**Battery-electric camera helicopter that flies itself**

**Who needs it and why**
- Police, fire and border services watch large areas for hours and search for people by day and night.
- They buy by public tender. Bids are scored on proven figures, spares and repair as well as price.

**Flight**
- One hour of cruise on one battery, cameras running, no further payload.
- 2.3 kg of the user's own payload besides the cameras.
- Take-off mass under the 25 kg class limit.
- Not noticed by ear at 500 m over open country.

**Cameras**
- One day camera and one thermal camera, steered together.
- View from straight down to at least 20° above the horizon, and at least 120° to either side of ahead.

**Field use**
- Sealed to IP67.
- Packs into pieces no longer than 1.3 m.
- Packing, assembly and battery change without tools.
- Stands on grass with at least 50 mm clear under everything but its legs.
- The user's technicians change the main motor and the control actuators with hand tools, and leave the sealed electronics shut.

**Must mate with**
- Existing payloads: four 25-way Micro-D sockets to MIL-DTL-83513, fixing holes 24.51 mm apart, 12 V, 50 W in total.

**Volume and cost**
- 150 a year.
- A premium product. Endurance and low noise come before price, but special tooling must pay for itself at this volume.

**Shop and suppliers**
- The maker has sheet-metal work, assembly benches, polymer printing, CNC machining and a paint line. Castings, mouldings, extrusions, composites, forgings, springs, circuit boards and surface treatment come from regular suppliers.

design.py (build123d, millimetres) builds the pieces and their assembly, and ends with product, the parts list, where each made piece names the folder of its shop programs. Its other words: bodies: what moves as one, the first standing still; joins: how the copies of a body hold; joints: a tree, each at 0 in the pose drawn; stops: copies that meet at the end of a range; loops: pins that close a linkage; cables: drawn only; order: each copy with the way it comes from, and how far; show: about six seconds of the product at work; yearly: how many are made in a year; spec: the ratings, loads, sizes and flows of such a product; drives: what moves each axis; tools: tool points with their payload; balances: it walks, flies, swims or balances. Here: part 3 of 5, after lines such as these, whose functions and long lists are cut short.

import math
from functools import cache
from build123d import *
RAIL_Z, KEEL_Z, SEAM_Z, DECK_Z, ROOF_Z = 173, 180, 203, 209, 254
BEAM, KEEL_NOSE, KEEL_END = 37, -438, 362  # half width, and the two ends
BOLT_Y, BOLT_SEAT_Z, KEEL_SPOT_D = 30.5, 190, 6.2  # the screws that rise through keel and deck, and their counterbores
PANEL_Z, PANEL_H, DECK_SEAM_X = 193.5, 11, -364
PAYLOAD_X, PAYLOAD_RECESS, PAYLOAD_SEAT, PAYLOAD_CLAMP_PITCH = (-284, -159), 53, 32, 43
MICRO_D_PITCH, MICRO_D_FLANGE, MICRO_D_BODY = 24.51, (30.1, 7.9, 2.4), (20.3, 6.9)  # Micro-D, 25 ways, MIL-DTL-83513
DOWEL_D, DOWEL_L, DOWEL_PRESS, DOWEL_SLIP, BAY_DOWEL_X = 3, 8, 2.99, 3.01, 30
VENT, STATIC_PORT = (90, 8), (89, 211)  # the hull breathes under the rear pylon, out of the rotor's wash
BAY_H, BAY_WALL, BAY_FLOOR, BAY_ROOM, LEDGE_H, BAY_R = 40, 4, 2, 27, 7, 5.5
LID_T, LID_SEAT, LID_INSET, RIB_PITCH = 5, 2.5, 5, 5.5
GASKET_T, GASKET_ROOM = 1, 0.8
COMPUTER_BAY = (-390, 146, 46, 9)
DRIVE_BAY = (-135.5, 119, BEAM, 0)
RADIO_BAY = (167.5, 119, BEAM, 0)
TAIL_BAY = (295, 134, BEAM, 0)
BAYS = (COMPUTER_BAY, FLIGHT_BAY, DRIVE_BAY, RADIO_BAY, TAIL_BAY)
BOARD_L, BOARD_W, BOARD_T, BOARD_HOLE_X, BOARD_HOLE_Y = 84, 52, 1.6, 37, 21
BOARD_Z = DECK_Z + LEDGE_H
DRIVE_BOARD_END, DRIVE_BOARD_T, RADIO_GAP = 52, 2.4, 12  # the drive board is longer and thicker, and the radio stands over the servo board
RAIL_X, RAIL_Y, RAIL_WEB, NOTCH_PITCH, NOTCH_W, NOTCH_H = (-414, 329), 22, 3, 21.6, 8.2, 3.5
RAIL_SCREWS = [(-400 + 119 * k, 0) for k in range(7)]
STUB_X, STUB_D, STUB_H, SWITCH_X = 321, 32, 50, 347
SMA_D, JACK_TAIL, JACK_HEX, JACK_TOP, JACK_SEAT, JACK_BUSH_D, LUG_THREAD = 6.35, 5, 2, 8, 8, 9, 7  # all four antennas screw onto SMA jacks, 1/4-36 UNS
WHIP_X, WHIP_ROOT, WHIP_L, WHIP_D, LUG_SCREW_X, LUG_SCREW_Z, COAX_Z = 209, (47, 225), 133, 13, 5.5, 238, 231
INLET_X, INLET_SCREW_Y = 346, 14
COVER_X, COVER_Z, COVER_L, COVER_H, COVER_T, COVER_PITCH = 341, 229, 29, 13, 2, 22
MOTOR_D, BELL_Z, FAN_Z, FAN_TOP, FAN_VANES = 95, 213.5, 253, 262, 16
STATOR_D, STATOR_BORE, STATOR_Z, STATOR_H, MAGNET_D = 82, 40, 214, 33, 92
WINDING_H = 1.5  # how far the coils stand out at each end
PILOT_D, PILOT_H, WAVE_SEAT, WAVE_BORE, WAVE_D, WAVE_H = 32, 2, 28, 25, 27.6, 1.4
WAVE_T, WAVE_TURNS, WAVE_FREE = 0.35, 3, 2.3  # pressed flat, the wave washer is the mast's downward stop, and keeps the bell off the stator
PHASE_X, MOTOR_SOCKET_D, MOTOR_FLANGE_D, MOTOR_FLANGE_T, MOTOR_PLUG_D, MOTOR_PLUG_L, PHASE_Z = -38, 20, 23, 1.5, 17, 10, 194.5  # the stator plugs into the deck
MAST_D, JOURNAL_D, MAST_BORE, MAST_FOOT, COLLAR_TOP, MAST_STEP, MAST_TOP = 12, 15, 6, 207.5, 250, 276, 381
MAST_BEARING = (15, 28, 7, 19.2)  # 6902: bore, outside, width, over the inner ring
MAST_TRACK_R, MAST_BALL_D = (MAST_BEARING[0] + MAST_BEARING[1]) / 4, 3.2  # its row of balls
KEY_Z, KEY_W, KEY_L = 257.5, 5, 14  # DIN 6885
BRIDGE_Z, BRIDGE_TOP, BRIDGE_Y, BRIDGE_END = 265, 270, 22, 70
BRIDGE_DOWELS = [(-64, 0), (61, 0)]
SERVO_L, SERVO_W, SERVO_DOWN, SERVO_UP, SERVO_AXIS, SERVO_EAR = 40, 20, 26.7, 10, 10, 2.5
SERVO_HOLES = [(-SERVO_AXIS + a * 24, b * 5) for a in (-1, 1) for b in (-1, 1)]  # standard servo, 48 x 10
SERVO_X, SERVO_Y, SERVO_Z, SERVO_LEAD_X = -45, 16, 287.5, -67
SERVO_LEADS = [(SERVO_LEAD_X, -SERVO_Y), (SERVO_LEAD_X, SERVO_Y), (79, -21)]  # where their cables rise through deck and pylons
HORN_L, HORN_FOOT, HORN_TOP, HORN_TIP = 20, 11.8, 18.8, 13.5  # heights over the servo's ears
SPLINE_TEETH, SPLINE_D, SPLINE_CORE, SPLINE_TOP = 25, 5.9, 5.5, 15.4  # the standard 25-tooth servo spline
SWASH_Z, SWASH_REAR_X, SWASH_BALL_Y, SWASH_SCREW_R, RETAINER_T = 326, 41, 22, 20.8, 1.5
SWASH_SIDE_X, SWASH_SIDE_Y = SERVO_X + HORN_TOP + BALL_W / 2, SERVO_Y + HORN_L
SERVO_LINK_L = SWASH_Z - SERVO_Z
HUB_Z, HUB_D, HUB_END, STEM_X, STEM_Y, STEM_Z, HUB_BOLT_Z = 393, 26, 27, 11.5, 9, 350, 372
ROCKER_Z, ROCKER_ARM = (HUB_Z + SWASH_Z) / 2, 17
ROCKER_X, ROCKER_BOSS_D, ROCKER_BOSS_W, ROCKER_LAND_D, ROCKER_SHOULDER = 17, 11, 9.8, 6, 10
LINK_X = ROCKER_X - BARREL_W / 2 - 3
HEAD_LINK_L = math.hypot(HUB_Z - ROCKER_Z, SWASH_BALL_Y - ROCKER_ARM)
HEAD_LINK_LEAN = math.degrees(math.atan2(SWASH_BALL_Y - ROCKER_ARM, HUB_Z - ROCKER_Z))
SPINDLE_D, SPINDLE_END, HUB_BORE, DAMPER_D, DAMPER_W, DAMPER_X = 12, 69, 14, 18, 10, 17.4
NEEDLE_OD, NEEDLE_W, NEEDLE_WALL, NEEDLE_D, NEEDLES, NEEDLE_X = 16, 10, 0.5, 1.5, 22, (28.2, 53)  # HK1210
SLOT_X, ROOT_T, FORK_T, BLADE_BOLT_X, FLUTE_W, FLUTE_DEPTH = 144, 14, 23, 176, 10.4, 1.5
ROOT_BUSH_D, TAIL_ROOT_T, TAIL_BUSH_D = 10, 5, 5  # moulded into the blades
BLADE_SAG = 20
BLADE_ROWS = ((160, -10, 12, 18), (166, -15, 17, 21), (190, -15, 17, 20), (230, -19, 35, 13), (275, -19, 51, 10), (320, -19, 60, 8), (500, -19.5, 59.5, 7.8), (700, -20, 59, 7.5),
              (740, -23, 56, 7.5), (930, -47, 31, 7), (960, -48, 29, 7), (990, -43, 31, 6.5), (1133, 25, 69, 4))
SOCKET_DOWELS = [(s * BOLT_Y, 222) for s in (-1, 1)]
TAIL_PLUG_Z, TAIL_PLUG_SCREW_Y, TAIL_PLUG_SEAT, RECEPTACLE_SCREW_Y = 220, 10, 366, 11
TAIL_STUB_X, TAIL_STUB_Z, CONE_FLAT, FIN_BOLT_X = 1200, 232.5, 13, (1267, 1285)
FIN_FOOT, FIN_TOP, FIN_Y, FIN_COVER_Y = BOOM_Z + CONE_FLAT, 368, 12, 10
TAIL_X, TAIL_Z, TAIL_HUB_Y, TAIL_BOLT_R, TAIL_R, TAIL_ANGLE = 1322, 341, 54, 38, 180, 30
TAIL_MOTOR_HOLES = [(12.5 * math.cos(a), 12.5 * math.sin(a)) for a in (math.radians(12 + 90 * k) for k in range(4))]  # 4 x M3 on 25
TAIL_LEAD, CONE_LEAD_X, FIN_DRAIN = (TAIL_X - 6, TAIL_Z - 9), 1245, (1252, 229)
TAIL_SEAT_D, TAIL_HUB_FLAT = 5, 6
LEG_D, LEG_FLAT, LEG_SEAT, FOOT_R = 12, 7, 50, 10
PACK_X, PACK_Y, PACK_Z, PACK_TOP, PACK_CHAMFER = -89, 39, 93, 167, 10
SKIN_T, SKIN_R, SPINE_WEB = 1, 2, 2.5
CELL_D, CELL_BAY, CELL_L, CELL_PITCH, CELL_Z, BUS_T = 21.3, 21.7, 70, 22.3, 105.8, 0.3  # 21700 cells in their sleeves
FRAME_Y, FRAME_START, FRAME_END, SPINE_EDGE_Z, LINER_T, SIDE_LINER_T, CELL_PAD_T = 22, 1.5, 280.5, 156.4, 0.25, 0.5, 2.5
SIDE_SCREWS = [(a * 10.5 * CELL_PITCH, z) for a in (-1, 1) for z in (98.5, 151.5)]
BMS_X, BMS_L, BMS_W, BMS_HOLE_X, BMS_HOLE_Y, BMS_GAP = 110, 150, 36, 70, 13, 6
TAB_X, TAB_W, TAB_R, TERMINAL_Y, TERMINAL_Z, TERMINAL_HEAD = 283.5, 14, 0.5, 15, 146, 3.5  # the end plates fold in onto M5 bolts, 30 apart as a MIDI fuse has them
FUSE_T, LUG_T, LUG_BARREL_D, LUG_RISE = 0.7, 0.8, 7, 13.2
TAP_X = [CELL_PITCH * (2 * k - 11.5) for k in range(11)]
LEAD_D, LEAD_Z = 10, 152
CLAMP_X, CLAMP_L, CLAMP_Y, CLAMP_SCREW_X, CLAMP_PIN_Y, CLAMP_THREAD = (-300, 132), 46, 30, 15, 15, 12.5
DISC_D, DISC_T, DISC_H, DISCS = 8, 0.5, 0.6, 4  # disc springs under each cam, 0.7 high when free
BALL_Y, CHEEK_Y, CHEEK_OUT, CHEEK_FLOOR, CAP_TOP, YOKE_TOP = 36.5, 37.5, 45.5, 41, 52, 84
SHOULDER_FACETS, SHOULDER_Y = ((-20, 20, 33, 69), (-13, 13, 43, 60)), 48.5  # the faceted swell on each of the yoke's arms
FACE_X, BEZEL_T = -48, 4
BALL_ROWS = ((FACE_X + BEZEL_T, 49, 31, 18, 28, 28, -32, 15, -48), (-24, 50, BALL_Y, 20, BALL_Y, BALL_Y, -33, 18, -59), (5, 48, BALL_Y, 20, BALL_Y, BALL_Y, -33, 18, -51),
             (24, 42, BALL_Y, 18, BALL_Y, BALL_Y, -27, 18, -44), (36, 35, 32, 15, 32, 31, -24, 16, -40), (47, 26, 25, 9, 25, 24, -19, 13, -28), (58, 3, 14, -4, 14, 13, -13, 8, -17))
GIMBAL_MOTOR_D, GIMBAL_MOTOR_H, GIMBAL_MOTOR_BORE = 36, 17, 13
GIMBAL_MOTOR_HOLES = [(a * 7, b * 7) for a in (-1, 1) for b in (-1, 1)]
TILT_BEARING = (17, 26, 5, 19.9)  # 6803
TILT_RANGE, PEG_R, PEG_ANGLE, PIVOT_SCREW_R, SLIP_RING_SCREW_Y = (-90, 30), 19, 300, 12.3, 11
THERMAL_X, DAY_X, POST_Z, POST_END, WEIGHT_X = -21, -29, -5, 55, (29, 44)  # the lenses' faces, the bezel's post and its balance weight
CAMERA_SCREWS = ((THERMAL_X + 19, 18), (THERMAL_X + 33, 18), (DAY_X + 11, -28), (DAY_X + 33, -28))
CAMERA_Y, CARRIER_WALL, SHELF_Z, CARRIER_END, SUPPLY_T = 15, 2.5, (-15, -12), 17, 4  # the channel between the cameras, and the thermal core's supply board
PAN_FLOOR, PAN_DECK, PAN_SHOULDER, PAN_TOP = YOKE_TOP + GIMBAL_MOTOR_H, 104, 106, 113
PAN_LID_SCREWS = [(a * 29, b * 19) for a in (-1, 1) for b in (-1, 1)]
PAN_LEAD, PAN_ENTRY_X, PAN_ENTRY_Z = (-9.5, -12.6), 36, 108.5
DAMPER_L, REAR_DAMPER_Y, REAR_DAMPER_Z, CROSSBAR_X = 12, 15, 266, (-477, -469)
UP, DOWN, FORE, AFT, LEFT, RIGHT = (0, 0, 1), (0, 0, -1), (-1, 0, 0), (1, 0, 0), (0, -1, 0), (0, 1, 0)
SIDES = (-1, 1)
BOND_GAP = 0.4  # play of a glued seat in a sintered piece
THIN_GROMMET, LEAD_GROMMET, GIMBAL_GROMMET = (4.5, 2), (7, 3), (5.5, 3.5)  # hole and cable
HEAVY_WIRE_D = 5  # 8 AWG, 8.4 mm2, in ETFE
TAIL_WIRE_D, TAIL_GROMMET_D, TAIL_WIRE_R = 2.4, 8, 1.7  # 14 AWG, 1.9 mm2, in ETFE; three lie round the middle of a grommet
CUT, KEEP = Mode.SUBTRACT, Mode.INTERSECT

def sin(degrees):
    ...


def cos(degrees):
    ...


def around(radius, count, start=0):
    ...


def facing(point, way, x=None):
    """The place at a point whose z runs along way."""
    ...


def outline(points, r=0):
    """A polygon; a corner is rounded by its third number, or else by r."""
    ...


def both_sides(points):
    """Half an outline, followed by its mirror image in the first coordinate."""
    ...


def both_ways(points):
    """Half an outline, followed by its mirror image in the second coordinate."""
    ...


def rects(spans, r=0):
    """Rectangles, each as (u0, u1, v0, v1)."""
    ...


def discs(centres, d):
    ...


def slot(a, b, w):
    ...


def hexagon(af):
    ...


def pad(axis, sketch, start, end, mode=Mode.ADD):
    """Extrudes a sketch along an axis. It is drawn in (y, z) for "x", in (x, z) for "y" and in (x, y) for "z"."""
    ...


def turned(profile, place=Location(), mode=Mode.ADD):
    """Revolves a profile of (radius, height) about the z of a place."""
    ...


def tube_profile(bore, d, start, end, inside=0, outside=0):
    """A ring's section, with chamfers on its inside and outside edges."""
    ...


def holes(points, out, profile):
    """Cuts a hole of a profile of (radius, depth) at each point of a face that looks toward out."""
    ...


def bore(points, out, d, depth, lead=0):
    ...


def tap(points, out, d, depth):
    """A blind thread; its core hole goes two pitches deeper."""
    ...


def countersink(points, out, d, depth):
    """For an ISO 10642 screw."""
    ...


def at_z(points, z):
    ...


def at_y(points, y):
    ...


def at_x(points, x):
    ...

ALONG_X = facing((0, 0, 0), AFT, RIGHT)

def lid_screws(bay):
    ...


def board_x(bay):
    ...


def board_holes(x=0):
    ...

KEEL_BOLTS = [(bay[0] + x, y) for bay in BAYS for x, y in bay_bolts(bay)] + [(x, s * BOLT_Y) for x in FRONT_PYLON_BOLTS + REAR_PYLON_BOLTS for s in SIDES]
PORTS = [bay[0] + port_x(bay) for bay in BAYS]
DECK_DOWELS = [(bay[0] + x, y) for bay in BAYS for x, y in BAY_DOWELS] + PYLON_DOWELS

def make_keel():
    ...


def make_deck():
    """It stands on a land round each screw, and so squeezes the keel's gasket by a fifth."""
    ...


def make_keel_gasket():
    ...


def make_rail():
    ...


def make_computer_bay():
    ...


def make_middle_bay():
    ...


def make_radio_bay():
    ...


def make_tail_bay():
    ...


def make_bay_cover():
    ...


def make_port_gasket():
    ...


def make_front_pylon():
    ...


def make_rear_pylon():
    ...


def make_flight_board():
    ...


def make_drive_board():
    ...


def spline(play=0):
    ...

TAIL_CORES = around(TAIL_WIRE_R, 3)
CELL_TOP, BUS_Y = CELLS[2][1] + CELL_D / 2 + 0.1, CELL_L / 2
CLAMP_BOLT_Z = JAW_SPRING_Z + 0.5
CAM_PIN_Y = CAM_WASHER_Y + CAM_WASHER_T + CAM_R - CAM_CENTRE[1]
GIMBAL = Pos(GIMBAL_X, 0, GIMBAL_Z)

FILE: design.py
def make_pan_lid():
    with BuildPart() as lid:
        pad("z", rects([(-34, 34, -24.8, 24.8)], 6), PAN_TOP, PAN_TOP + 3)
        pad("z", rects([(-40, 40, k * RIB_PITCH - 1.5, k * RIB_PITCH + 1.5) for k in range(-2, 3)]), PAN_TOP + 2, PAN_TOP + 3, CUT)
        bore(at_z(PAN_LID_SCREWS, PAN_TOP + 3), UP, 2.5, 3)
    return lid.part


YOKE_WAY_Y, YOKE_WAY_Z, SLIP_RING_FLAT = CHEEK_Y + 3.2, YOKE_TOP - 5.8, 2.3
PEG = (PEG_R * cos(PEG_ANGLE), PEG_R * sin(PEG_ANGLE))
PIVOT_SCREWS = [(a * PIVOT_SCREW_R, 0) for a in SIDES]


def make_yoke():
    with BuildPart() as yoke:
        pad("x", outline([(CHEEK_OUT, 0), (CHEEK_OUT, YOKE_TOP, 14), (-CHEEK_OUT, YOKE_TOP, 14), (-CHEEK_OUT, 0), (-CHEEK_Y, 0), (-CHEEK_Y, YOKE_TOP - 9, 12), (CHEEK_Y, YOKE_TOP - 9, 12), (CHEEK_Y, 0)]), -25, 25)
        pad("y", outline(both_sides([(25, 0), (22, 45), (25, YOKE_TOP)])), -50, 50, KEEP)
        outside = yoke.faces().filter_by(lambda face: abs(face.center().Y) > CHEEK_OUT - 5 and face.center().Z > 10 and abs(face.normal_at().X) < 0.1 or face.center().Z > YOKE_TOP - 0.1)
        chamfer(outside.edges().filter_by(lambda edge: abs(edge.center().X) > 20), 1.5)
        turned([(0, YOKE_TOP - 9), (22, YOKE_TOP - 9), (20, YOKE_TOP - 13), (0, YOKE_TOP - 13)])
        for s in SIDES:
            side = facing((0, 0, 0), (0, s, 0))
            loft([rects([span], 1).face().moved(Plane.XZ.offset(-s * y).location) for span, y in zip(SHOULDER_FACETS, (CHEEK_OUT, SHOULDER_Y))], ruled=True)
            turned([(0, CHEEK_Y), (37, CHEEK_Y), (37, CHEEK_Y + 3), (31, CHEEK_OUT), (0, CHEEK_OUT)], side)
            turned(tube_profile(0 if s > 0 else 9, 54, CHEEK_FLOOR, CHEEK_OUT + 1), side, CUT)
        # the leads are laid into an open groove along the inside
        pad("x", outline(both_sides([(YOKE_WAY_Y, 21), (YOKE_WAY_Y, YOKE_WAY_Z, 15)])), -1.75, 1.75, CUT)
        pad("x", rects([(s * CHEEK_Y, s * (CHEEK_FLOOR + 1), 19, 26.9) for s in SIDES]), -1.75, 1.75, CUT)
        pad("z", discs([(0, 0)], 6) & rects([(-4, SLIP_RING_FLAT, -4, 4)]), YOKE_TOP - 13, YOKE_TOP, CUT)
        holes(at_z(GIMBAL_MOTOR_HOLES, YOKE_TOP - 13), DOWN, [(2.7, 0), (2.7, 8), (1.45, 8), (1.45, 13), (0, 13)])
        bore(at_y(GIMBAL_MOTOR_HOLES, -CHEEK_FLOOR), LEFT, 2.9, 4)
        bore([(0, -CHEEK_FLOOR, 13)], LEFT, 4.5, 4)
        bore([(0, -CHEEK_OUT, 0)], LEFT, 4, 7)
        bore([(0, CHEEK_FLOOR, 0)], RIGHT, TILT_BEARING[0] + BOND_GAP, 4, 0.5)
        bore(at_y([PEG, *PIVOT_SCREWS], CHEEK_FLOOR), RIGHT, 4, 4)
    return yoke.part


@cache
def make_cheek_cap():
    with BuildPart() as cap:
        with BuildSketch(Plane.XZ):
            with BuildLine():
                ThreePointArc((4, CAP_TOP), (17, CAP_TOP - 1.8), (29, CHEEK_OUT + 1))
                Polyline((29, CHEEK_OUT + 1), (29, CHEEK_OUT), (24, CHEEK_OUT), (15, CHEEK_OUT + 2.5), (4, CHEEK_OUT + 3), (4, CHEEK_OUT), (0, CHEEK_OUT), (0, CAP_TOP), (4, CAP_TOP))
            make_face()
        revolve(axis=Axis.Z)
        countersink([(0, 0, CAP_TOP)], UP, 3, 7)
    return cap.part


PIVOT_R, PIVOT_FLANGE, PIVOT_WAY = TILT_BEARING[0] / 2, CHEEK_FLOOR + 1.5, 5.3
PIVOT_PROFILE = [(0, BALL_Y - 5), (PIVOT_R - 0.4, BALL_Y - 5), (PIVOT_R, BALL_Y - 4.6), (PIVOT_R, CHEEK_FLOOR), (15.5, CHEEK_FLOOR), (15.5, PIVOT_FLANGE), (3, PIVOT_FLANGE), (3, CHEEK_OUT), (0, CHEEK_OUT)]


def make_tilt_pivot():
    with BuildPart() as pivot:
        turned(PIVOT_PROFILE)
        tap([(0, 0, CHEEK_OUT)], UP, 3, 6.5)
        bore(at_z(PIVOT_SCREWS, PIVOT_FLANGE), UP, 3.4, 2)
        bore([(0, PIVOT_WAY, CHEEK_OUT)], UP, THIN_GROMMET[0], 14)
    return pivot.part


def ball_section(row, inset=0):
    _, crown, y1, z1, y2, y3, z3, y4, z4 = row
    half = [(y1 - inset, z1 - 0.3 * inset), (y2 - inset, -8), (y3 - inset, z3 + 0.4 * inset), (y4 - 0.5 * inset, z4 + inset)]
    with BuildSketch(mode=Mode.PRIVATE) as sketch:
        with BuildLine():
            Polyline(both_sides(half))
            ThreePointArc((-half[0][0], half[0][1]), (0, crown - inset), half[0])
        make_face()
    return sketch.face()


def stop_groove():
    """The yoke's peg, 3 across, meets its ends at the ends of the tilt."""
    play = math.degrees(0.3 / PEG_R)
    with BuildSketch(mode=Mode.PRIVATE) as sketch:
        SlotArc(CenterArc((0, 0), PEG_R, PEG_ANGLE + TILT_RANGE[0] + play, TILT_RANGE[1] - TILT_RANGE[0] - 2 * play, mode=Mode.PRIVATE), 3.6)
    return sketch.sketch


def make_camera_ball():
    _, outside, width, _ = TILT_BEARING
    well = CHEEK_Y - GIMBAL_MOTOR_H
    with BuildPart() as ball:
        loft([ball_section(row).moved(Plane.YZ.offset(row[0]).location) for row in BALL_ROWS], ruled=True)
        inner = [ball_section(row, 3).moved(Plane.YZ.offset(row[0] - 1.5 * (row[0] > 30) - 1.5 * (row is BALL_ROWS[-1])).location) for row in BALL_ROWS]
        loft(inner, ruled=True, mode=CUT)
        pad("y", discs([(0, 0)], GIMBAL_MOTOR_D + 6), 2 - BALL_Y, 2.5 - well)
        pad("y", discs([(0, 0)], 2 * PEG_R + 9), BALL_Y - width - 2, BALL_Y - 2)
        pad("y", stop_groove(), BALL_Y - 4, BALL_Y, CUT)
        bore([(BALL_ROWS[-1][0], 0, POST_Z)], AFT, 3.4, 4)
        bore([(0, -BALL_Y, 0)], LEFT, GIMBAL_MOTOR_D + 2, BALL_Y - well)
        bore(at_y(GIMBAL_MOTOR_HOLES, -well), LEFT, 2.9, 3)
        holes([(0, BALL_Y, 0)], RIGHT, [((outside + BOND_GAP) / 2, 0), ((outside + BOND_GAP) / 2, width), (11.8, width), (11.8, 8), (0, 8)])
    return ball.part


def upper_window(inset=0):
    with BuildSketch(mode=Mode.PRIVATE) as sketch:
        with BuildLine():
            Polyline((27.5 - inset, 18), (24.5 - inset, inset - 11), (inset - 24.5, inset - 11), (inset - 27.5, 18))
            ThreePointArc((inset - 27.5, 18), (0, 45.5 - inset), (27.5 - inset, 18))
        make_face()
    return sketch.sketch


def lower_window(inset=0):
    return outline(both_sides([(24.5 - inset, -15 - inset), (24.5 - inset, 0.4 * inset - 30.5), (13 - 0.5 * inset, inset - 44.5)]), 2)


BEZEL_BACK = FACE_X + BEZEL_T - 1


def make_bezel():
    """It carries both cameras on a channel, which flares out to both sides of its rim. One screw through the ball's tail draws its post home, and so squeezes its gasket all round."""
    rim, (floor, shelf), wall = BEZEL_BACK + 3, SHELF_Z, CAMERA_Y + CARRIER_WALL
    with BuildPart() as bezel:
        pad("x", ball_section(BALL_ROWS[0]), FACE_X, BEZEL_BACK)
        pad("x", ball_section(BALL_ROWS[0], 3.3), BEZEL_BACK, BEZEL_BACK + 3)
        for window in (upper_window, lower_window):
            pad("x", window(), FACE_X, FACE_X + 2, CUT)
            pad("x", window(1.8), FACE_X, BEZEL_BACK + 3, CUT)
        # shelf, cheeks, walls and post
        pad("z", outline(both_ways([(rim - 1, 23.5), (THERMAL_X - 2, CAMERA_Y), (CARRIER_END, CAMERA_Y)])), floor, shelf)
        for s, inner in zip(SIDES, (CAMERA_Y - CARRIER_WALL, CAMERA_Y)):
            root = outline([(s * 22.2, -26), (s * 24.5, -26), (s * 24.5, -9), (s * 27, 14), (s * 24.7, 14), (s * 22.2, -9)])
            neck = outline([(s * (inner + u), z) for u, z in ((0, floor), (CARRIER_WALL, floor), (CARRIER_WALL, -9), (CARRIER_WALL, 2), (0, 2), (0, -9))])
            loft([sketch.face().moved(Plane.YZ.offset(x).location) for sketch, x in ((root, rim), (neck, THERMAL_X - 2))], ruled=True)
        pad("y", rects([(THERMAL_X - 2, CARRIER_END, floor, 2)]), -CAMERA_Y, CARRIER_WALL - CAMERA_Y)
        pad("y", outline([(THERMAL_X - 2, -32), (9, -32), (CARRIER_END, floor), (CARRIER_END, 24), (-7, 24), (THERMAL_X - 2, 2)]), CAMERA_Y, wall)
        pad("x", rects([(-CAMERA_Y, CAMERA_Y, floor, 2)]), CARRIER_END - 6, CARRIER_END)
        pad("x", discs([(0, POST_Z)], 8), CARRIER_END, POST_END)
        bore([(POST_END, 0, POST_Z)], AFT, 4, 7)
        bore(at_y(CAMERA_SCREWS, wall), RIGHT, 2.4, CARRIER_WALL)
    return bezel.part


def make_bezel_gasket():
    with BuildPart() as gasket:
        pad("x", ball_section(BALL_ROWS[0]), 0, 1.5)
        pad("x", ball_section(BALL_ROWS[0], 3.1), 0, 1.5, CUT)
    return gasket.part


WEIGHT_PROFILE = tube_profile(8.3, 18, *WEIGHT_X, 0, 0.5)


def make_balance_weight():
    """Brings the ball's centre of gravity to 3 straight under the tilt axis; the motor holds 0.01 N m at most."""
    with BuildPart() as weight:
        turned(WEIGHT_PROFILE)
    return weight.part


# Bought parts

@cache
def make_button_screw(d, length):
    head, high, key = {2.5: (4.7, 1.4, 1.5), 3: (5.7, 1.65, 2), 4: (7.6, 2.2, 2.5), 5: (9.5, 2.75, 3), 6: (10.5, 3.3, 4)}[d]
    with BuildPart() as screw:
        turned([(0, -length), (d / 2, -length), (d / 2, 0), (head / 2, 0), (head / 2, 0.2 * high), (0.38 * head, 0.7 * high), (0.62 * key, high), (0, high)])
        pad("z", hexagon(key), 0.35 * high, high, CUT)
    return screw.part


@cache
def make_cap_screw(d, length):
    head, key = {2: (3.8, 1.5), 3: (5.5, 2.5), 4: (7, 3), 5: (8.5, 4), 6: (10, 5)}[d]
    with BuildPart() as screw:
        turned([(0, -length), (d / 2, -length), (d / 2, 0), (head / 2, 0), (head / 2, d), (0, d)])
        pad("z", hexagon(key), d / 2, d, CUT)
    return screw.part


@cache
def make_flat_screw(d, length):
    with BuildPart() as screw:
        turned([(0, -length), (d / 2, -length), (d / 2, -0.62 * d), (1.12 * d, 0), (0, 0)])
        pad("z", hexagon({3: 2, 4: 2.5}[d]), -0.4 * d, 0, CUT)
    return screw.part


@cache
def make_tapping_screw(d, length):
    with BuildPart() as screw:
        turned([(0, -length), (0.3, -length), (d / 2, 0.8 * d - length), (d / 2, 0), (0.95 * d, 0), (0.95 * d, 0.45 * d), (0.6 * d, 0.8 * d), (0, 0.8 * d)])
        pad("z", rects([(-0.45 * d, 0.45 * d, -0.25, 0.25), (-0.25, 0.25, -0.45 * d, 0.45 * d)]), 0.3 * d, d, CUT)
    return screw.part


@cache
def make_shoulder_screw(d, shoulder):
    """The shoulder's end lies on z = 0."""
    screw_d, length, head = {4: (3, 5, 7), 5: (4, 8, 9)}[d]
    with BuildPart() as screw:
        turned([(0, -length), (screw_d / 2, -length), (screw_d / 2, 0), (d / 2 - 0.015, 0), (d / 2 - 0.015, shoulder), (head / 2, shoulder), (head / 2, shoulder + screw_d), (0, shoulder + screw_d)])
        pad("z", hexagon(d / 2), shoulder + screw_d / 2, shoulder + screw_d, CUT)
    return screw.part


@cache
def make_fitted_bolt(d, shank, length):
    """Its ground shank fills the whole joint, and the thread begins under the washer."""
    head, high, key = {3: (5.5, 2, 2), 5: (8.5, 3.5, 3), 6: (10, 4, 4)}[d]
    with BuildPart() as bolt:
        turned([(0, -length), (0.4 * d, -length), (d / 2, 0.1 * d - length), (d / 2, -shank), (d / 2 - 0.01, -shank), (d / 2 - 0.01, 0), (head / 2, 0), (head / 2, high - 0.4), (head / 2 - 0.4, high), (0, high)])
        pad("z", hexagon(key), high / 3, high, CUT)
    return bolt.part


@cache
def make_low_head_screw():
    with BuildPart() as screw:
        turned([(0, -5), (1.25, -5), (1.25, 0), (2.5, 0), (2.5, 0.8), (0, 0.8)])
        pad("z", hexagon(1.3), -0.5, 0.8, CUT)
    return screw.part


@cache
def make_terminal_bolt():
    with BuildPart() as bolt:
        turned([(0, -10), (2, -10), (2.5, -9.5), (2.5, 0), (0, 0)])
        pad("z", hexagon(8), 0, TERMINAL_HEAD)
    return bolt.part


def make_set_screw():
    with BuildPart() as screw:
        turned([(0, -5), (1.25, -5), (2, -4.25), (2, 0), (0, 0)])
        pad("z", hexagon(2), -1.5, 0, CUT)
    return screw.part


@cache
def make_lock_nut(d):
    af, body, high = {3: (5.5, 2.4, 4), 4: (7, 3.2, 5), 5: (8, 4.7, 6.2), 6: (10, 5.2, 7)}[d]
    with BuildPart() as nut:
        pad("z", hexagon(af), 0, body)
        turned([(0, body), (0.47 * af, body), (0.4 * af, high), (0, high)])
        bore([(0, 0, high)], UP, d, high)
    return nut.part


@cache
def make_ring(inside, outside, start, end, *chamfers):
    """A washer, shim, bush, insert, tube or bearing ring."""
    with BuildPart() as ring:
        turned(tube_profile(inside, outside, start, end, *chamfers))
    return ring.part


def make_inner_ring(bearing):
    return make_ring(bearing[0], bearing[3], 0, bearing[2], 0.3)


@cache
def make_outer_ring(bearing):
    _, outside, width, inner = bearing
    race = outside / 2 - (inner - bearing[0]) / 2
    with BuildPart() as ring:
        turned([(inner / 2 + 0.05, 0.3), (race, 0.3), (race, 0), *tube_profile(0, outside, 0, width, 0, 0.3)[1:5], (race, width), (race, width - 0.3), (inner / 2 + 0.05, width - 0.3)])
    return ring.part


@cache
def make_mast_bearing_inner():
    """Its deep groove takes the axial loads: the rotor's lift in the upper bearing, the wave washer's push in the lower."""
    with BuildPart() as ring:
        add(make_inner_ring(MAST_BEARING))
        with Locations((0, 0, MAST_BEARING[2] / 2)):
            Torus(MAST_TRACK_R, MAST_BALL_D / 2 + 0.05, mode=CUT)
    return ring.part


@cache
def make_mast_bearing_outer():
    with BuildPart() as ring:
        add(make_outer_ring(MAST_BEARING))
        with Locations((0, 0, MAST_BEARING[2] / 2)):
            Torus(MAST_TRACK_R, MAST_BALL_D / 2)  # the balls, as one ring
    return ring.part


@cache
def make_needle_bearing_cup():
    with BuildPart() as cup:
        Cylinder(NEEDLE_OD / 2, NEEDLE_W)
        fillet(cup.edges().filter_by(GeomType.CIRCLE), 0.8 * NEEDLE_WALL)  # drawn and rolled over
        Cylinder(NEEDLE_OD / 2 - NEEDLE_WALL, NEEDLE_W - 2 * NEEDLE_WALL, mode=Mode.SUBTRACT)
        Cylinder(SPINDLE_D / 2 + 0.2 * NEEDLE_D, NEEDLE_W, mode=Mode.SUBTRACT)  # the lips keep the cage in
    return Pos(0, 0, NEEDLE_W / 2) * cup.part


@cache
def make_needle_bearing_needles():
    middle, room = (SPINDLE_D + NEEDLE_D) / 2, NEEDLE_W - 2 * NEEDLE_WALL
    with BuildPart() as needles:
        Cylinder(middle + 0.25 * NEEDLE_D, room - 0.2)  # the cage
        Cylinder(middle - 0.2 * NEEDLE_D, room, mode=Mode.SUBTRACT)
        with PolarLocations(middle, NEEDLES):
            Cylinder(NEEDLE_D / 2 - 0.01, room - 0.4 * NEEDLE_D - 0.6)
    return Pos(0, 0, NEEDLE_W / 2) * needles.part


def make_wave_washer():
    flat, high = WAVE_TURNS * WAVE_T, WAVE_H + 0.2

    def edge(r):
        return Edge.make_spline([(r * cos(a), r * sin(a), (high - flat) / 2 * (1 + cos(3 * a))) for a in range(0, 360, 10)], periodic=True)

    with BuildPart() as washer:
        extrude(Face.make_surface_from_curves(edge(WAVE_BORE / 2), edge(WAVE_D / 2)), flat, dir=UP)
    return washer.part


def make_vent():
    with BuildPart() as vent:
        turned([(0, -5), (3, -5), (3, 0), (4.8, 0), (4.8, 5.5, 1), (0, 5.5)])
        pad("z", hexagon(10), 0, 3)
    return vent.part


def make_circlip():
    with BuildPart() as clip:
        turned(tube_profile(23.9, 29, 0, 1.2))
        pad("z", rects([(0, 16, -1, 1)]), 0, 1.2, CUT)
    return clip.part


@cache
def make_key():
    with BuildPart() as key:
        pad("x", slot((0, (KEY_W - KEY_L) / 2), (0, (KEY_L - KEY_W) / 2), KEY_W), 0, KEY_W)
    return key.part


@cache
def make_joint_ball(inside, ball, collar, width):
    with BuildPart() as part:
        Sphere(ball / 2)
        pad("z", discs([(0, 0)], 2 * ball), -width / 2, width / 2, KEEP)
        if collar:
            pad("z", discs([(0, 0)], collar), -width / 2, width / 2)
        bore([(0, 0, width / 2)], UP, inside, width)
    return part.part


@cache
def make_joint_ring(ball, outside, width):
    with BuildPart() as part:
        turned(tube_profile(0, outside, -width / 2, width / 2, 0, 0.25))
        Sphere(ball / 2 + 0.03, mode=CUT)
    return part.part


@cache
def make_lock_pin(d, grip, head, high):
    """A ball lock pin with a push button in its head; its ball stands out behind the grip."""
    with BuildPart() as pin:
        turned([(0, -grip - 4), (d / 2 - 0.8, -grip - 4), (d / 2, -grip - 3.2), (d / 2, 0), (head / 2, 0), (head / 2, high), (d / 2 - 0.5, high), (d / 2 - 0.5, high + 0.6), (0, high + 0.6)])
        with Locations((d / 2 - 0.6, 0, -grip - 1)):
            Sphere(1)
    return pin.part


@cache
def make_leg_plunger():
    with BuildPart() as plunger:
        turned([(0, -18), (1.7, -18), (2, -17.7), (2, -2 * LEG_FLAT), (3, -2 * LEG_FLAT), (3, 0), (4.5, 0), (4.5, 3), (6, 4), (6, 6.5), (5, 7.5), (0, 7.5)])
    return plunger.part


@cache
def make_thumb_screw(d, length, head, high):
    r = head / 2
    with BuildPart() as screw:
        turned([(0, -length), (d / 2, -length), (d / 2, 0), (r - 0.5, 0), (r, 0.5), (r, high - 0.5), (r - 0.5, high), (0, high)])
        pad("z", discs(around(r + 0.2, 18), 1.4), 0, high, CUT)
    return screw.part


def make_stator():
    with BuildPart() as stator:
        turned(tube_profile(STATOR_BORE, 52, STATOR_Z, STATOR_Z + STATOR_H, 0.4))
        with BuildSketch(Plane.XY.offset(STATOR_Z)):
            with PolarLocations(32.5, 24):
                Rectangle(15, 3.4)
            with PolarLocations(STATOR_D / 2 - 1.1, 24):
                Rectangle(1.8, 8)
        extrude(amount=STATOR_H)
        with BuildSketch(Plane.XY.offset(STATOR_Z - WINDING_H)):
            with PolarLocations(32, 24):
                RectangleRounded(11, 6.4, 1.5)
        extrude(amount=STATOR_H + 2 * WINDING_H)
    return stator.part


def make_magnet_ring():
    with BuildPart() as ring:
        turned(tube_profile(MAGNET_D - 4, MAGNET_D, BELL_Z, COLLAR_TOP - 2, 0, 0.4))
        with BuildSketch(Plane.XY.offset(STATOR_Z)):
            with PolarLocations(STATOR_D / 2 + 2.1, 28):
                Rectangle(3, 7.5)
        extrude(amount=STATOR_H)
    return ring.part


SERVO_SOCKET = facing((SERVO_AXIS, 0, SERVO_LEAD_X - SERVO_X), AFT)


@cache
def make_servo_case():
    """The ears' underside lies on z = 0, and the output on the z axis. Four screws hold its three shells together."""
    near, far, side = SERVO_AXIS, SERVO_AXIS - SERVO_L, SERVO_W / 2
    body = rects([(far, near, -side, side)], 2.1)
    screws = [(x, s * (side - 2.8)) for x in (far + 2.8, near - 2.8) for s in SIDES]
    with BuildPart() as case:
        pad("z", body, -SERVO_DOWN, SERVO_UP)
        for z in (-18, -3):
            pad("z", body - rects([(far + 0.3, near - 0.3, 0.3 - side, side - 0.3)], 1.8), z, z + 0.4, CUT)
        pad("z", rects([(far - 7, near + 7, 1 - side, side - 1)], 2), 0, SERVO_EAR)
        pad("z", discs([(0, 0)], 13), SERVO_UP, SERVO_UP + 1.6)
        bore([SERVO_SOCKET.position], AFT, 5, 4)
        bore(at_z(SERVO_HOLES, SERVO_EAR), UP, 3.4, SERVO_EAR)
        bore([(0, 0, SERVO_UP + 1.6)], UP, 8.05, 8)
        bore(at_z(screws, -SERVO_DOWN), DOWN, 3.8, 1.2)
        pad("z", discs(screws, 3.2) - discs(screws, 1.4), 0.2 - SERVO_DOWN, 1.2 - SERVO_DOWN)
    return case.part


@cache
def make_servo_output():
    with BuildPart() as shaft:
        pad("z", discs([(0, 0)], 8), SERVO_UP - 6.3, HORN_FOOT)
        pad("z", outline(spline(-0.02)), HORN_FOOT, SPLINE_TOP - 0.1)
        bore([(0, 0, SPLINE_TOP)], UP, 3, 7)
    return shaft.part


@cache
def make_servo_plug():
    with BuildPart() as plug:
        turned([(0, -3), (2.5, -3), (2.5, 0), (3, 0), (3, 4), (2.2, 6), (0, 6)])
    return plug.part


def on_aerofoil(t, front, back, thick, edge=0.8):
    """(chord, height) at a share of a symmetric four-digit section with a blunt trailing edge."""
    return front + (back - front) * t, 5 * thick * (0.2969 * t**0.5 - 0.126 * t - 0.3516 * t**2 + 0.2843 * t**3 - 0.1036 * t**4) + edge / 2 * t


def aerofoil(front, *sizes):
    half = [on_aerofoil((k / 10) ** 2, front, *sizes) for k in range(11)]
    line = [(u, -v) for u, v in half[:0:-1]] + [(front, 0)] + half[1:]
    with BuildSketch(mode=Mode.PRIVATE) as sketch:
        with BuildLine():
            add(Edge.make_spline([Vector(p) for p in line], parameters=list(range(len(line)))))
            Line(line[-1], line[0])
        make_face()
    return sketch.face()


@cache
def make_main_blade():
    """Built around its bolt, which stands square to the root's two faces."""
    root, tip = BLADE_ROWS[2][0], BLADE_ROWS[-1][0]
    with BuildPart() as blade:
        loft([aerofoil(*sizes).moved(Pos(r - BLADE_BOLT_X, 0, -BLADE_SAG * (max(r - root, 0) / (tip - root)) ** 1.5) * Plane.YZ.location) for r, *sizes in BLADE_ROWS], ruled=True)
        for s in SIDES:
            pad("y", outline([(-17, s * ROOT_T / 2), (17, s * ROOT_T / 2), (70, s * 12), (-17, s * 12)]), -20, 40, CUT)
        bore([(0, 0, ROOT_T / 2)], UP, ROOT_BUSH_D, ROOT_T)
    return blade.part


def make_tail_stator():
    """The mounting face lies on z = 0, and the bell toward -z."""
    with BuildPart() as stator:
        turned([(3.05, 0), (18, 0), (18, -5), (16, -5), (16, -30), (3.05, -30)])
        bore(at_z([(u, -v) for u, v in TAIL_MOTOR_HOLES], 0), UP, 3, 6)
    return stator.part


TAIL_SHOULDER, TAIL_THREAD = (FIN_Y + TAIL_HUB_Y + s * TAIL_HUB_FLAT for s in SIDES)
TAIL_SHAFT_END = TAIL_THREAD + 7.5


def make_tail_rotor():
    seat = TAIL_SEAT_D / 2
    with BuildPart() as rotor:
        turned([(0, TAIL_SHAFT_END), (seat - 0.4, TAIL_SHAFT_END), (seat, TAIL_SHAFT_END - 0.4), (seat, TAIL_SHOULDER), (3, TAIL_SHOULDER), (3, -30.2), (16.5, -30.2), (16.5, -7), (21, -7), (21, -33), (17, -39), (0, -39)])
        pad("z", rects([(-3, 3, seat - 0.5, 3)]), TAIL_SHOULDER + 3, TAIL_THREAD - 3, CUT)
        with BuildSketch(Plane.XY.offset(-39)):
            with PolarLocations(0, 6):
                add(outline(both_ways([(4, 0), (16, 6.5)]), 1.5))
        extrude(amount=4, mode=CUT)
    return rotor.part


@cache
def make_tail_blade():
    """Built around its bolt; 12 degrees of pitch are moulded in."""
    rows = ((7, -4, 7, 3.5, 0), (16, -8, 18, 3.8, 8), (26, -10, 25, 4, 12), (TAIL_R - TAIL_BOLT_R - 14, -10, 24, 3.4, 12), (TAIL_R - TAIL_BOLT_R - 1, -3, 20, 2.4, 12))
    with BuildPart() as blade:
        loft([aerofoil(-front, -back, thick, 0.5).moved(Pos(x, 0, 0) * Rot(-pitch, 0, 0) * Plane.YZ.location) for x, front, back, thick, pitch in rows], ruled=True)
        pad("z", rects([(-7, 9, -9, 6)], 4), -TAIL_ROOT_T / 2, TAIL_ROOT_T / 2)
        bore([(0, 0, TAIL_ROOT_T / 2)], UP, TAIL_BUSH_D, TAIL_ROOT_T)
    return blade.part


@cache
def make_gimbal_stator():
    """The base lies on z = 0, and the bell toward +z."""
    with BuildPart() as stator:
        turned([(GIMBAL_MOTOR_BORE / 2, 0), (GIMBAL_MOTOR_D / 2, 0), (GIMBAL_MOTOR_D / 2, 4), (15, 4), (15, 12.5), (GIMBAL_MOTOR_BORE / 2, 12.5)])
        bore(at_z(GIMBAL_MOTOR_HOLES, 0), DOWN, 2.5, 6)
    return stator.part


@cache
def make_gimbal_rotor():
    with BuildPart() as rotor:
        turned([(GIMBAL_MOTOR_BORE / 2, 12.6), (15.05, 12.6), (15.05, 4.3), (GIMBAL_MOTOR_D / 2, 4.3), (GIMBAL_MOTOR_D / 2, GIMBAL_MOTOR_H), (GIMBAL_MOTOR_BORE / 2, GIMBAL_MOTOR_H)])
        bore(at_z(GIMBAL_MOTOR_HOLES, GIMBAL_MOTOR_H), UP, 2.5, 4)
    return rotor.part


def make_slip_ring_case():
    with BuildPart() as case:
        turned([(3.05, YOKE_TOP + 3), (6.25, YOKE_TOP + 3), (6.25, PAN_DECK), (7.2, PAN_DECK), (7.2, PAN_DECK + 2), (0, PAN_DECK + 2), (0, 100), (3.05, 100)])
        pad("z", slot((0, -SLIP_RING_SCREW_Y), (0, SLIP_RING_SCREW_Y), 5), PAN_DECK, PAN_DECK + 1.5)
        bore([(0, s * SLIP_RING_SCREW_Y, PAN_DECK + 1.5) for s in SIDES], UP, 2.5, 1.5)
    return case.part


def make_slip_ring_rotor():
    with BuildPart() as rotor:
        turned(tube_profile(0, 6.04, YOKE_WAY_Z, 99.9, 0, 0.4))
        pad("z", rects([(SLIP_RING_FLAT, 4, -4, 4)]), YOKE_WAY_Z, YOKE_TOP + 1, CUT)
    return rotor.part


@cache
def make_isolator():
    """The tapped plate lies on z = 0, and the stud points to -z."""
    with BuildPart() as mount:
        turned([(0, -DAMPER_L - 5), (1.5, -DAMPER_L - 5), (1.5, -DAMPER_L), (7.5, -DAMPER_L), (7.5, 2 - DAMPER_L), (6.5, -DAMPER_L / 2), (7.5, -2), (7.5, 0), (0, 0)])
        bore([(0, 0, 0)], UP, 3, 5.5)
    return mount.part


def make_upper_window():
    with BuildPart() as glass:
        pad("x", upper_window(0.3), FACE_X, FACE_X + 2)
    return glass.part


def make_lower_window():
    with BuildPart() as glass:
        pad("x", lower_window(0.3), FACE_X, FACE_X + 2)
    return glass.part


def make_thermal_camera():
    with BuildPart() as camera:
        pad("x", rects([(-15, 15, 3, 33)], 2), THERMAL_X + 14, THERMAL_X + 43)
        pad("x", discs([(0, 18)], 28), THERMAL_X, THERMAL_X + 14)
        bore(at_y(CAMERA_SCREWS[:2], 15), RIGHT, 2, 4.5)
    return camera.part


def make_day_camera():
    with BuildPart() as camera:
        pad("x", rects([(-15, 15, -40, -16)], 2), DAY_X + 6, DAY_X + 53)
        pad("x", discs([(0, -28)], 20), DAY_X, DAY_X + 6)
        bore(at_y(CAMERA_SCREWS[2:], 15), RIGHT, 2, 4.5)
    return camera.part


@cache
def make_potted_module(length, width, high):
    with BuildPart() as module:
        pad("z", rects([(-length / 2, length / 2, -width / 2, width / 2)], 2), 0, high)
    return module.part


def boxed_module(high):
    """A unit on a base plate with the bays' hole pattern."""
    with BuildPart() as module:
        pad("z", rects([(-BOARD_L / 2, BOARD_L / 2, -BOARD_W / 2, BOARD_W / 2)], 3), 0, BOARD_T)
        pad("z", rects([(-32, 32, -24, 24)], 2), BOARD_T, high)
        pad("z", rects([(32, BOARD_L / 2 - 1, -16, 16)]), BOARD_T, 9)
        bore(at_z(board_holes(), BOARD_T), UP, 2.9, BOARD_T)
    return module.part


PAD_SEAT, RADIO_Z = DECK_Z + BAY_H + GASKET_ROOM - 1, BOARD_Z + BOARD_T + RADIO_GAP  # computer and radio give their heat to the lids


def make_computer():
    return boxed_module(PAD_SEAT - BOARD_Z)


def make_radio():
    return boxed_module(PAD_SEAT - RADIO_Z)


@cache
def make_stub_antenna():
    with BuildPart() as stub:
        turned([(0, JACK_TOP), (SMA_D / 2, JACK_TOP), (SMA_D / 2, JACK_HEX + 0.3), (5, JACK_HEX + 0.3), (5, 0), (STUB_D / 2, 0), (STUB_D / 2 - 0.5, STUB_H, 2), (0, STUB_H)])
    return stub.part

@cache
def make_whip():
    r = WHIP_D / 2
    with BuildPart() as whip:
        turned([(0, JACK_TOP), (SMA_D / 2, JACK_TOP), (SMA_D / 2, JACK_HEX), (5, JACK_HEX), (5, 8), (r, 9), (r, 22), (4.5, 24), (4.5, 29), (r, 32), (r, WHIP_L, 2), (0, WHIP_L)])
    return whip.part


@cache
def make_antenna_jack():
    with BuildPart() as jack:
        pad("z", discs([(0, 0)], SMA_D), -JACK_TAIL, JACK_TOP)
        pad("z", hexagon(8), 0, JACK_HEX)
        bore([(0, 0, JACK_TOP)], UP, 4.6, 1.9)
    return jack.part


@cache
def make_disc_spring():
    """As it is pressed; its rim lies on z = 0."""
    with BuildPart() as spring:
        turned([(DISC_D / 2, 0), (DISC_D / 2, DISC_T), (1.6, DISC_H), (1.6, DISC_H - DISC_T)])
    return spring.part


def make_switch():
    with BuildPart() as switch:
        turned([(0, -14), (6, -14), (6, 0), (7, 0), (6.5, 1.5), (4.5, 1.5), (4.5, 2.2), (0, 2.2)])
    return switch.part


def make_panel_nut(d):
    with BuildPart() as nut:
        pad("z", hexagon(d + 2), 0, 2)
        bore([(0, 0, 2)], UP, d, 2)
    return nut.part


@cache
def make_payload_socket():
    (length, width, thick), (a, b) = MICRO_D_FLANGE, (size / 2 for size in MICRO_D_BODY)
    with BuildPart() as socket:
        pad("z", rects([(-length / 2, length / 2, -width / 2, width / 2)], 1.6), 0, thick)
        pad("z", rects([(-a, a, -b, b)], 1.7), -8, 0)
        pad("z", outline(both_sides([(8.9, -3.1), (10.1, 3.1)]), 1.5), thick, thick + 4)
        pad("z", outline(both_sides([(8.2, -2.4), (9.2, 2.4)]), 1), thick + 1, thick + 4, CUT)
        bore([(s * MICRO_D_PITCH / 2, 0, thick) for s in SIDES], UP, 2.3, thick)
    return socket.part


def make_inlet():
    """Its flange lies on z = 0, under the keel."""
    with BuildPart() as inlet:
        pad("z", slot((0, -INLET_SCREW_Y + 4), (0, INLET_SCREW_Y - 4), 20), 0, 2)
        turned([(0, -12), (9, -12), (9, 6), (7, 6), (7, -4), (0, -4)])
        bore([(0, 0, 6)], UP, 14, 10)
        bore([(0, s * INLET_SCREW_Y, 2) for s in SIDES], UP, 2.9, 2)
    return inlet.part


def make_battery_plug():
    with BuildPart() as plug:
        turned([(0, -4), (7, -4), (7, 6), (11, 6), (11, 16), (7.5, 22), (7.5, 38), (LEAD_D / 2 + 1, 53), (0, 53)])
        pad("y", outline(both_sides([(14, 6), (17, 19), (14.5, 19), (11, 10)])), -4, 4)
    return plug.part


@cache
def make_grommet(hole, cable):
    """Slit along one side, so that it goes on after its cable's plug has passed the hole. Its bore is drawn as the cable stretches it."""
    r = hole / 2
    with BuildPart() as grommet:
        turned([(cable / 2, -3), (r - 0.3, -3), (r + 0.15, -2.2), (r + 0.15, 0), (r + 0.75, 0), (r + 0.75, 0.8), (cable / 2, 0.8)])
    return grommet.part


@cache
def make_tail_grommet():
    with BuildPart() as grommet:
        add(make_grommet(TAIL_GROMMET_D, 0))
        bore(at_z(TAIL_CORES, 1), UP, TAIL_WIRE_D, 4)
    return grommet.part


def make_motor_socket():
    """Its oblong flange keys it to the deck; the leads leave forward, under the nut."""
    with BuildPart() as socket:
        pad("z", discs([(0, 0)], MOTOR_SOCKET_D), PHASE_Z - 3.5 - DECK_Z, 0)
        pad("z", slot((0, -2), (0, 2), MOTOR_FLANGE_D), -MOTOR_FLANGE_T, 0)
        bore([(0, 0, 0)], UP, MOTOR_PLUG_D + 0.1, MOTOR_PLUG_L + 0.5, 0.8)
    return socket.part


def make_motor_plug():
    """Potted onto the coils. It lies between two arms of the carrier, which turn the stator to its socket."""
    r, head, top = MOTOR_PLUG_D / 2, MOTOR_SOCKET_D / 2 - 0.1, STATOR_Z - WINDING_H - DECK_Z
    with BuildPart() as plug:
        turned([(0, -MOTOR_PLUG_L), (r - 1, -MOTOR_PLUG_L), (r, 1 - MOTOR_PLUG_L), (r, 0.3), (head, 0.3), (head, top), (0, top)])
    return plug.part


def make_pack_fuse():
    """Its blades lie on z = 0, and run along x."""
    with BuildPart() as fuse:
        pad("z", rects([(-20.5, 20.5, -6, 6)], 2), 0, FUSE_T)
        pad("z", rects([(-8, 8, -6, 6)], 1), FUSE_T / 2 - 4, FUSE_T / 2 + 4)
        bore([(s * TERMINAL_Y, 0, FUSE_T) for s in SIDES], UP, 5.3, FUSE_T)
    return fuse.part


@cache
def make_cable_lug():
    """Its palm lies on z = 0 and runs along x, and its barrel points to -z."""
    with BuildPart() as lug:
        pad("z", discs([(0, 0)], 10) + rects([(0, LUG_RISE, -3, 3)]), 0, LUG_T)
        pad("z", discs([(LUG_RISE, 0)], LUG_BARREL_D), -10, LUG_T)
        bore([(0, 0, LUG_T)], UP, 5.3, LUG_T)
        bore([(LUG_RISE, 0, -10)], DOWN, HEAVY_WIRE_D, 9)
    return lug.part


def make_lead_boot():
    """Its bore is drawn as the lead stretches it."""
    r = LEAD_D / 2
    with BuildPart() as boot:
        turned([(r, -5), (r + 1.25, -5), (r + 1.25, 0), (r + 3, 0), (r + 3, 8), (r + 1.6, 10), (r + 0.8, 40), (r, 40)])
    return boot.part


def make_gimbal_socket():
    with BuildPart() as socket:
        turned([(0, -7), (4, -7), (4, 0), (5.5, 0), (5.5, 3), (4.5, 3), (4, 7), (0, 7)])
    return socket.part


def make_tail_receptacle():
    with BuildPart() as socket:
        turned([(0, -12), (6, -12), (6, -8), (8, -8), (8, -BAY_WALL), (6, -BAY_WALL), (6, 0), (5, 0), (4, -1), (4, -6), (0, -6)])
        pad("z", slot((-RECEPTACLE_SCREW_Y, 0), (RECEPTACLE_SCREW_Y, 0), 7) - discs([(0, 0)], 12), -8, -BAY_WALL)
        bore([(s * RECEPTACLE_SCREW_Y, 0, -BAY_WALL) for s in SIDES], UP, 3, 4)
    return socket.part


def make_tail_plug():
    seat = TAIL_PLUG_SEAT - KEEL_END
    with BuildPart() as plug:
        turned([(0, -5.5), (3, -5.5), (3.97, -4.5), (3.97, 0.5), (6, 0.5), (6, 19), (0, 19)])
        pad("z", slot((-TAIL_PLUG_SCREW_Y, 0), (TAIL_PLUG_SCREW_Y, 0), 6), seat - 2, seat)
        bore([(s * TAIL_PLUG_SCREW_Y, 0, seat) for s in SIDES], UP, 2.9, 2)
    return plug.part


@cache
def make_standoff(length, stud):
    with BuildPart() as post:
        pad("z", hexagon(4.5), 0, length)
        pad("z", discs([(0, 0)], 2.5), -stud, 0)
        bore([(0, 0, length)], UP, 2.5, 4.5)
    return post.part


SIDE_POST_L = PACK_Y - SKIN_T - FRAME_Y - 1


@cache
def make_side_post():
    with BuildPart() as post:
        pad("z", discs([(0, 0)], 4.5), -SIDE_POST_L, 0)
        bore([(0, 0, 0)], UP, 2.5, 6)
    return post.part


# Where the copies go

HUB = Pos(0, 0, HUB_Z)
SWASH = Pos(0, 0, SWASH_Z)
HALVES = [Pos(), Rot(0, 0, 180)]  # the aft blade's side of the head, and the fore blade's
GRIPS = [HUB * half for half in HALVES]
ROCKERS = [half * facing((-ROCKER_X, 0, ROCKER_Z), FORE, LEFT) for half in HALVES]
PITCH_LINKS = [half * facing((-LINK_X, -ROCKER_ARM, ROCKER_Z), AFT, (0, -sin(HEAD_LINK_LEAN), cos(HEAD_LINK_LEAN))) for half in HALVES]
DRIVE_LINKS = [half * facing((-LINK_X, ROCKER_ARM, ROCKER_Z), AFT, (0, sin(HEAD_LINK_LEAN), -cos(HEAD_LINK_LEAN))) for half in HALVES]
HEAD_LINKS = PITCH_LINKS + DRIVE_LINKS
SERVO_LINKS = [facing((SWASH_SIDE_X, s * SWASH_SIDE_Y, SERVO_Z), AFT, UP) for s in SIDES]
GUIDE_LINK = facing((SWASH_REAR_X, 0, SERVO_Z), AFT, UP)
# ball joints, z toward the screw's head: on the side horns, on the fixed ring, on the pitch arms, on the turning ring
BALL_JOINTS = SERVO_LINKS + [link * Pos(SERVO_LINK_L, 0, 0) * Rot(180, 0, 0) for link in SERVO_LINKS] + [GUIDE_LINK * Pos(SERVO_LINK_L, 0, 0)]
BALL_JOINTS += [link * Pos(HEAD_LINK_L, 0, 0) * Rot(180, 0, 0) for link in HEAD_LINKS]
GUIDE_PIVOT = facing((SWASH_REAR_X, 0, SERVO_Z), LEFT)
TRACKERS = [half * facing((-LINK_X, s * ROCKER_ARM, ROCKER_Z), AFT, (0, s, 0)) for s in SIDES for half in HALVES]
MAST_BEARINGS = [Pos(0, 0, MAST_FOOT), Pos(0, 0, BRIDGE_Z)]
NEEDLE_BEARINGS = [grip * facing((x, 0, 0), AFT) for grip in GRIPS for x in NEEDLE_X]
SPINDLE_ENDS = [grip * ALONG_X for grip in GRIPS]
TAIL_MOTOR = facing((TAIL_X, -FIN_Y, TAIL_Z), RIGHT, AFT)
TAIL_SPIN = facing((TAIL_X, -FIN_Y, TAIL_Z), RIGHT, (-sin(TAIL_ANGLE), 0, cos(TAIL_ANGLE)))
TAIL_HUB = TAIL_SPIN * Pos(0, 0, FIN_Y + TAIL_HUB_Y)
TAIL_BLADES = [TAIL_HUB * half * Pos(TAIL_BOLT_R, 0, 0) for half in HALVES]
TAIL_PLUG = facing((KEEL_END, 0, TAIL_PLUG_Z), AFT, RIGHT)
BAY_COVERS = [facing((COVER_X, s * BEAM, COVER_Z), (0, s, 0), AFT) for s in SIDES]
WHIP_LUGS = [Pos(WHIP_X, 0, 0) * half for half in HALVES]
JACKS = [Pos(STUB_X, 0, ROOF_Z), Pos(TAIL_STUB_X, 0, TAIL_STUB_Z), *(lug * facing((0, *WHIP_ROOT), (0, 1, -1)) for lug in WHIP_LUGS)]
PAYLOAD_SOCKETS = [facing((x, s * PAYLOAD_SEAT, PANEL_Z), (0, s, 0), AFT) for s in SIDES for x in PAYLOAD_X]
INLET = facing((INLET_X, 0, KEEL_Z), DOWN, AFT)
PACK = Pos(PACK_X, 0, 0)
BMS = PACK * Pos(BMS_X, 0, PACK_TOP - SPINE_WEB - BMS_GAP - BOARD_T)
GIMBAL_MOTORS = [GIMBAL * facing((0, 0, PAN_FLOOR), DOWN, AFT), GIMBAL * facing((0, -CHEEK_Y, 0), RIGHT, AFT)]
TILT_PIVOT = GIMBAL * facing((0, 0, 0), RIGHT, FORE)
CHEEK_CAPS = [GIMBAL * facing((0, 0, 0), (0, s, 0)) for s in SIDES]
REAR_ISOLATORS = [facing((CROSSBAR_X[0], s * REAR_DAMPER_Y, REAR_DAMPER_Z), AFT) for s in SIDES]
LID_Z = DECK_Z + BAY_H
LID_SCREWS = [(bay[0] + x, y) for bay in BAYS for x, y in lid_screws(bay) if x or bay != COMPUTER_BAY]
BOARD_X = [bay[0] + board_x(bay) for bay in BAYS]
BOARD_TOPS = [(RADIO_Z if bay == RADIO_BAY else BOARD_Z) + (DRIVE_BOARD_T if bay == DRIVE_BAY else BOARD_T) for bay in BAYS]
DOWELS = [Pos(p) for p in at_z(DECK_DOWELS, DECK_Z) + at_z(BRIDGE_DOWELS, BRIDGE_Z)] + [facing(p, AFT) for p in at_x(SOCKET_DOWELS, KEEL_END)]
# in the deck and the pylons; in the tail cone and the fin; in the radio bay, the pan housing and the tilt pivot
GROMMETS = [Pos(p) for p in at_z(SERVO_LEADS, DECK_Z) + at_z(SERVO_LEADS[:2], BRIDGE_Z) + at_z(SERVO_LEADS[2:], ROOF_Z)]
TAIL_GROMMETS = [Pos(CONE_LEAD_X, 0, FIN_FOOT), facing(at_y([TAIL_LEAD], 3 - FIN_Y)[0], RIGHT, AFT)]
THIN_GROMMETS = [*(facing((WHIP_X, s * (BEAM - BAY_WALL), COAX_Z), (0, -s, 0)) for s in SIDES), GIMBAL * Pos(*PAN_LEAD, PAN_DECK), TILT_PIVOT * facing((0, PIVOT_WAY, BALL_Y - 5), DOWN)]
SIDE_POSTS = [PACK * facing(p, (0, s, 0)) for s in SIDES for p in at_y(SIDE_SCREWS, s * (PACK_Y - SKIN_T))]
THERMISTORS = [(TAP_X[k] + 8, -1) for k in (4, 8)]  # on two bus plates, as (x, side)
THERMISTOR_Y = BUS_Y + BUS_T + SIDE_LINER_T + 0.5  # its outer face
# z along the bolt, on its head: the minus plate's, the plus plate's, and the fuse's output
PACK_TERMINALS = [PACK * facing((a * TAB_X, s * TERMINAL_Y, TERMINAL_Z), (a, 0, 0), UP) for a, s in ((-1, 1), (1, 1), (1, -1))]
# the tab lies on the head; a packing washer as thick lies under the fuse's other blade
FUSE_SEAT = PACK * facing((TAB_X + BUS_T, 0, TERMINAL_Z), AFT, RIGHT)
CABLE_LUGS = [PACK_TERMINALS[0] * Pos(0, 0, BUS_T), PACK_TERMINALS[2] * Pos(0, 0, BUS_T + FUSE_T)]
GUIDE_X = [CLAMP_X[0] - PACK_X, -75, CLAMP_X[1] - PACK_X]
LEVERS = [Pos(x, CAM_PIN_Y, CLAMP_BOLT_Z) for x in CLAMP_X]
BEZEL_SCREW = GIMBAL * facing((POST_END, 0, POST_Z), AFT)


def screwed(points, way):
    return [facing(p, way) for p in points]


if __name__ == "__main__":
    assembly = Compound(children=[
        Pos() * make_keel(),  # Keel-1
        Pos() * make_deck(),  # Deck-1
        Pos(0, 0, SEAM_Z) * make_keel_gasket(),  # Keel gasket-1
        *[p * Pos(0, 0, -DOWEL_L / 2) * make_ring(0, DOWEL_D, 0, DOWEL_L, 0, 0.3) for p in DOWELS],  # Dowel
        Pos(*VENT, DECK_Z) * make_vent(),  # Vent-1
        Pos(PHASE_X, 0, DECK_Z - MOTOR_FLANGE_T - GASKET_ROOM) * make_ring(MOTOR_SOCKET_D, MOTOR_FLANGE_D - 0.4, 0, GASKET_T),  # Motor socket gasket-1
        Pos(PHASE_X, 0, DECK_Z) * make_motor_socket(),  # Motor socket-1
        Pos(PHASE_X, 0, SEAM_Z + GASKET_ROOM - 2) * make_panel_nut(MOTOR_SOCKET_D),  # Motor socket nut-1
        Pos() * make_rail(),  # Rail-1
        *[p * make_flat_screw(4, 8) for p in screwed(at_z(RAIL_SCREWS, KEEL_Z - RAIL_WEB), DOWN)],  # Rail screw
        *[p * make_payload_socket() for p in PAYLOAD_SOCKETS],  # Payload socket
        *[p * Pos(s * MICRO_D_PITCH / 2, 0, MICRO_D_FLANGE[2]) * make_cap_screw(2, 6) for p in PAYLOAD_SOCKETS for s in SIDES],  # Payload socket screw
        INLET * make_inlet(),  # Battery inlet-1
        *[INLET * Pos(0, s * INLET_SCREW_Y, 2) * make_button_screw(2.5, 8) for s in SIDES],  # Inlet screw
        *[Pos(x, 0, DECK_Z - GASKET_ROOM) * make_port_gasket() for x in PORTS],  # Port gasket
        Pos(COMPUTER_BAY[0], 0, DECK_Z) * make_computer_bay(),  # Computer bay-1
        *[Pos(bay[0], 0, DECK_Z) * make_middle_bay() for bay in BAYS[1:3]],  # Middle bay
        Pos(RADIO_BAY[0], 0, DECK_Z) * make_radio_bay(),  # Radio bay-1
        Pos(TAIL_BAY[0], 0, DECK_Z) * make_tail_bay(),  # Tail bay-1
        *[p * make_bay_cover() for p in BAY_COVERS],  # Bay cover
        *[p * Pos(a * COVER_PITCH / 2, 0, COVER_T) * make_button_screw(2.5, 5) for p in BAY_COVERS for a in SIDES],  # Bay cover screw
        Pos() * make_front_pylon(),  # Front pylon-1
        Pos() * make_rear_pylon(),  # Rear pylon-1
        *[p * make_cap_screw(3, 25) for p in screwed(at_z(KEEL_BOLTS, BOLT_SEAT_Z), DOWN)],  # Keel screw
        Pos(BOARD_X[0], 0, BOARD_Z) * make_computer(),  # Mission computer-1
        *[Pos(x, 0, PAD_SEAT) * make_potted_module(60, 44, 1.2) for x in BOARD_X[::3]],  # Thermal pad
        Pos(BOARD_X[1], 0, BOARD_Z) * make_flight_board(),  # Flight board-1
        Pos(BOARD_X[2], 0, BOARD_Z) * make_drive_board(),  # Drive board-1
        Pos(BOARD_X[2], 0, DECK_Z + BAY_FLOOR) * make_potted_module(58, 48, LEDGE_H - BAY_FLOOR + 0.5),  # Gap filler-1
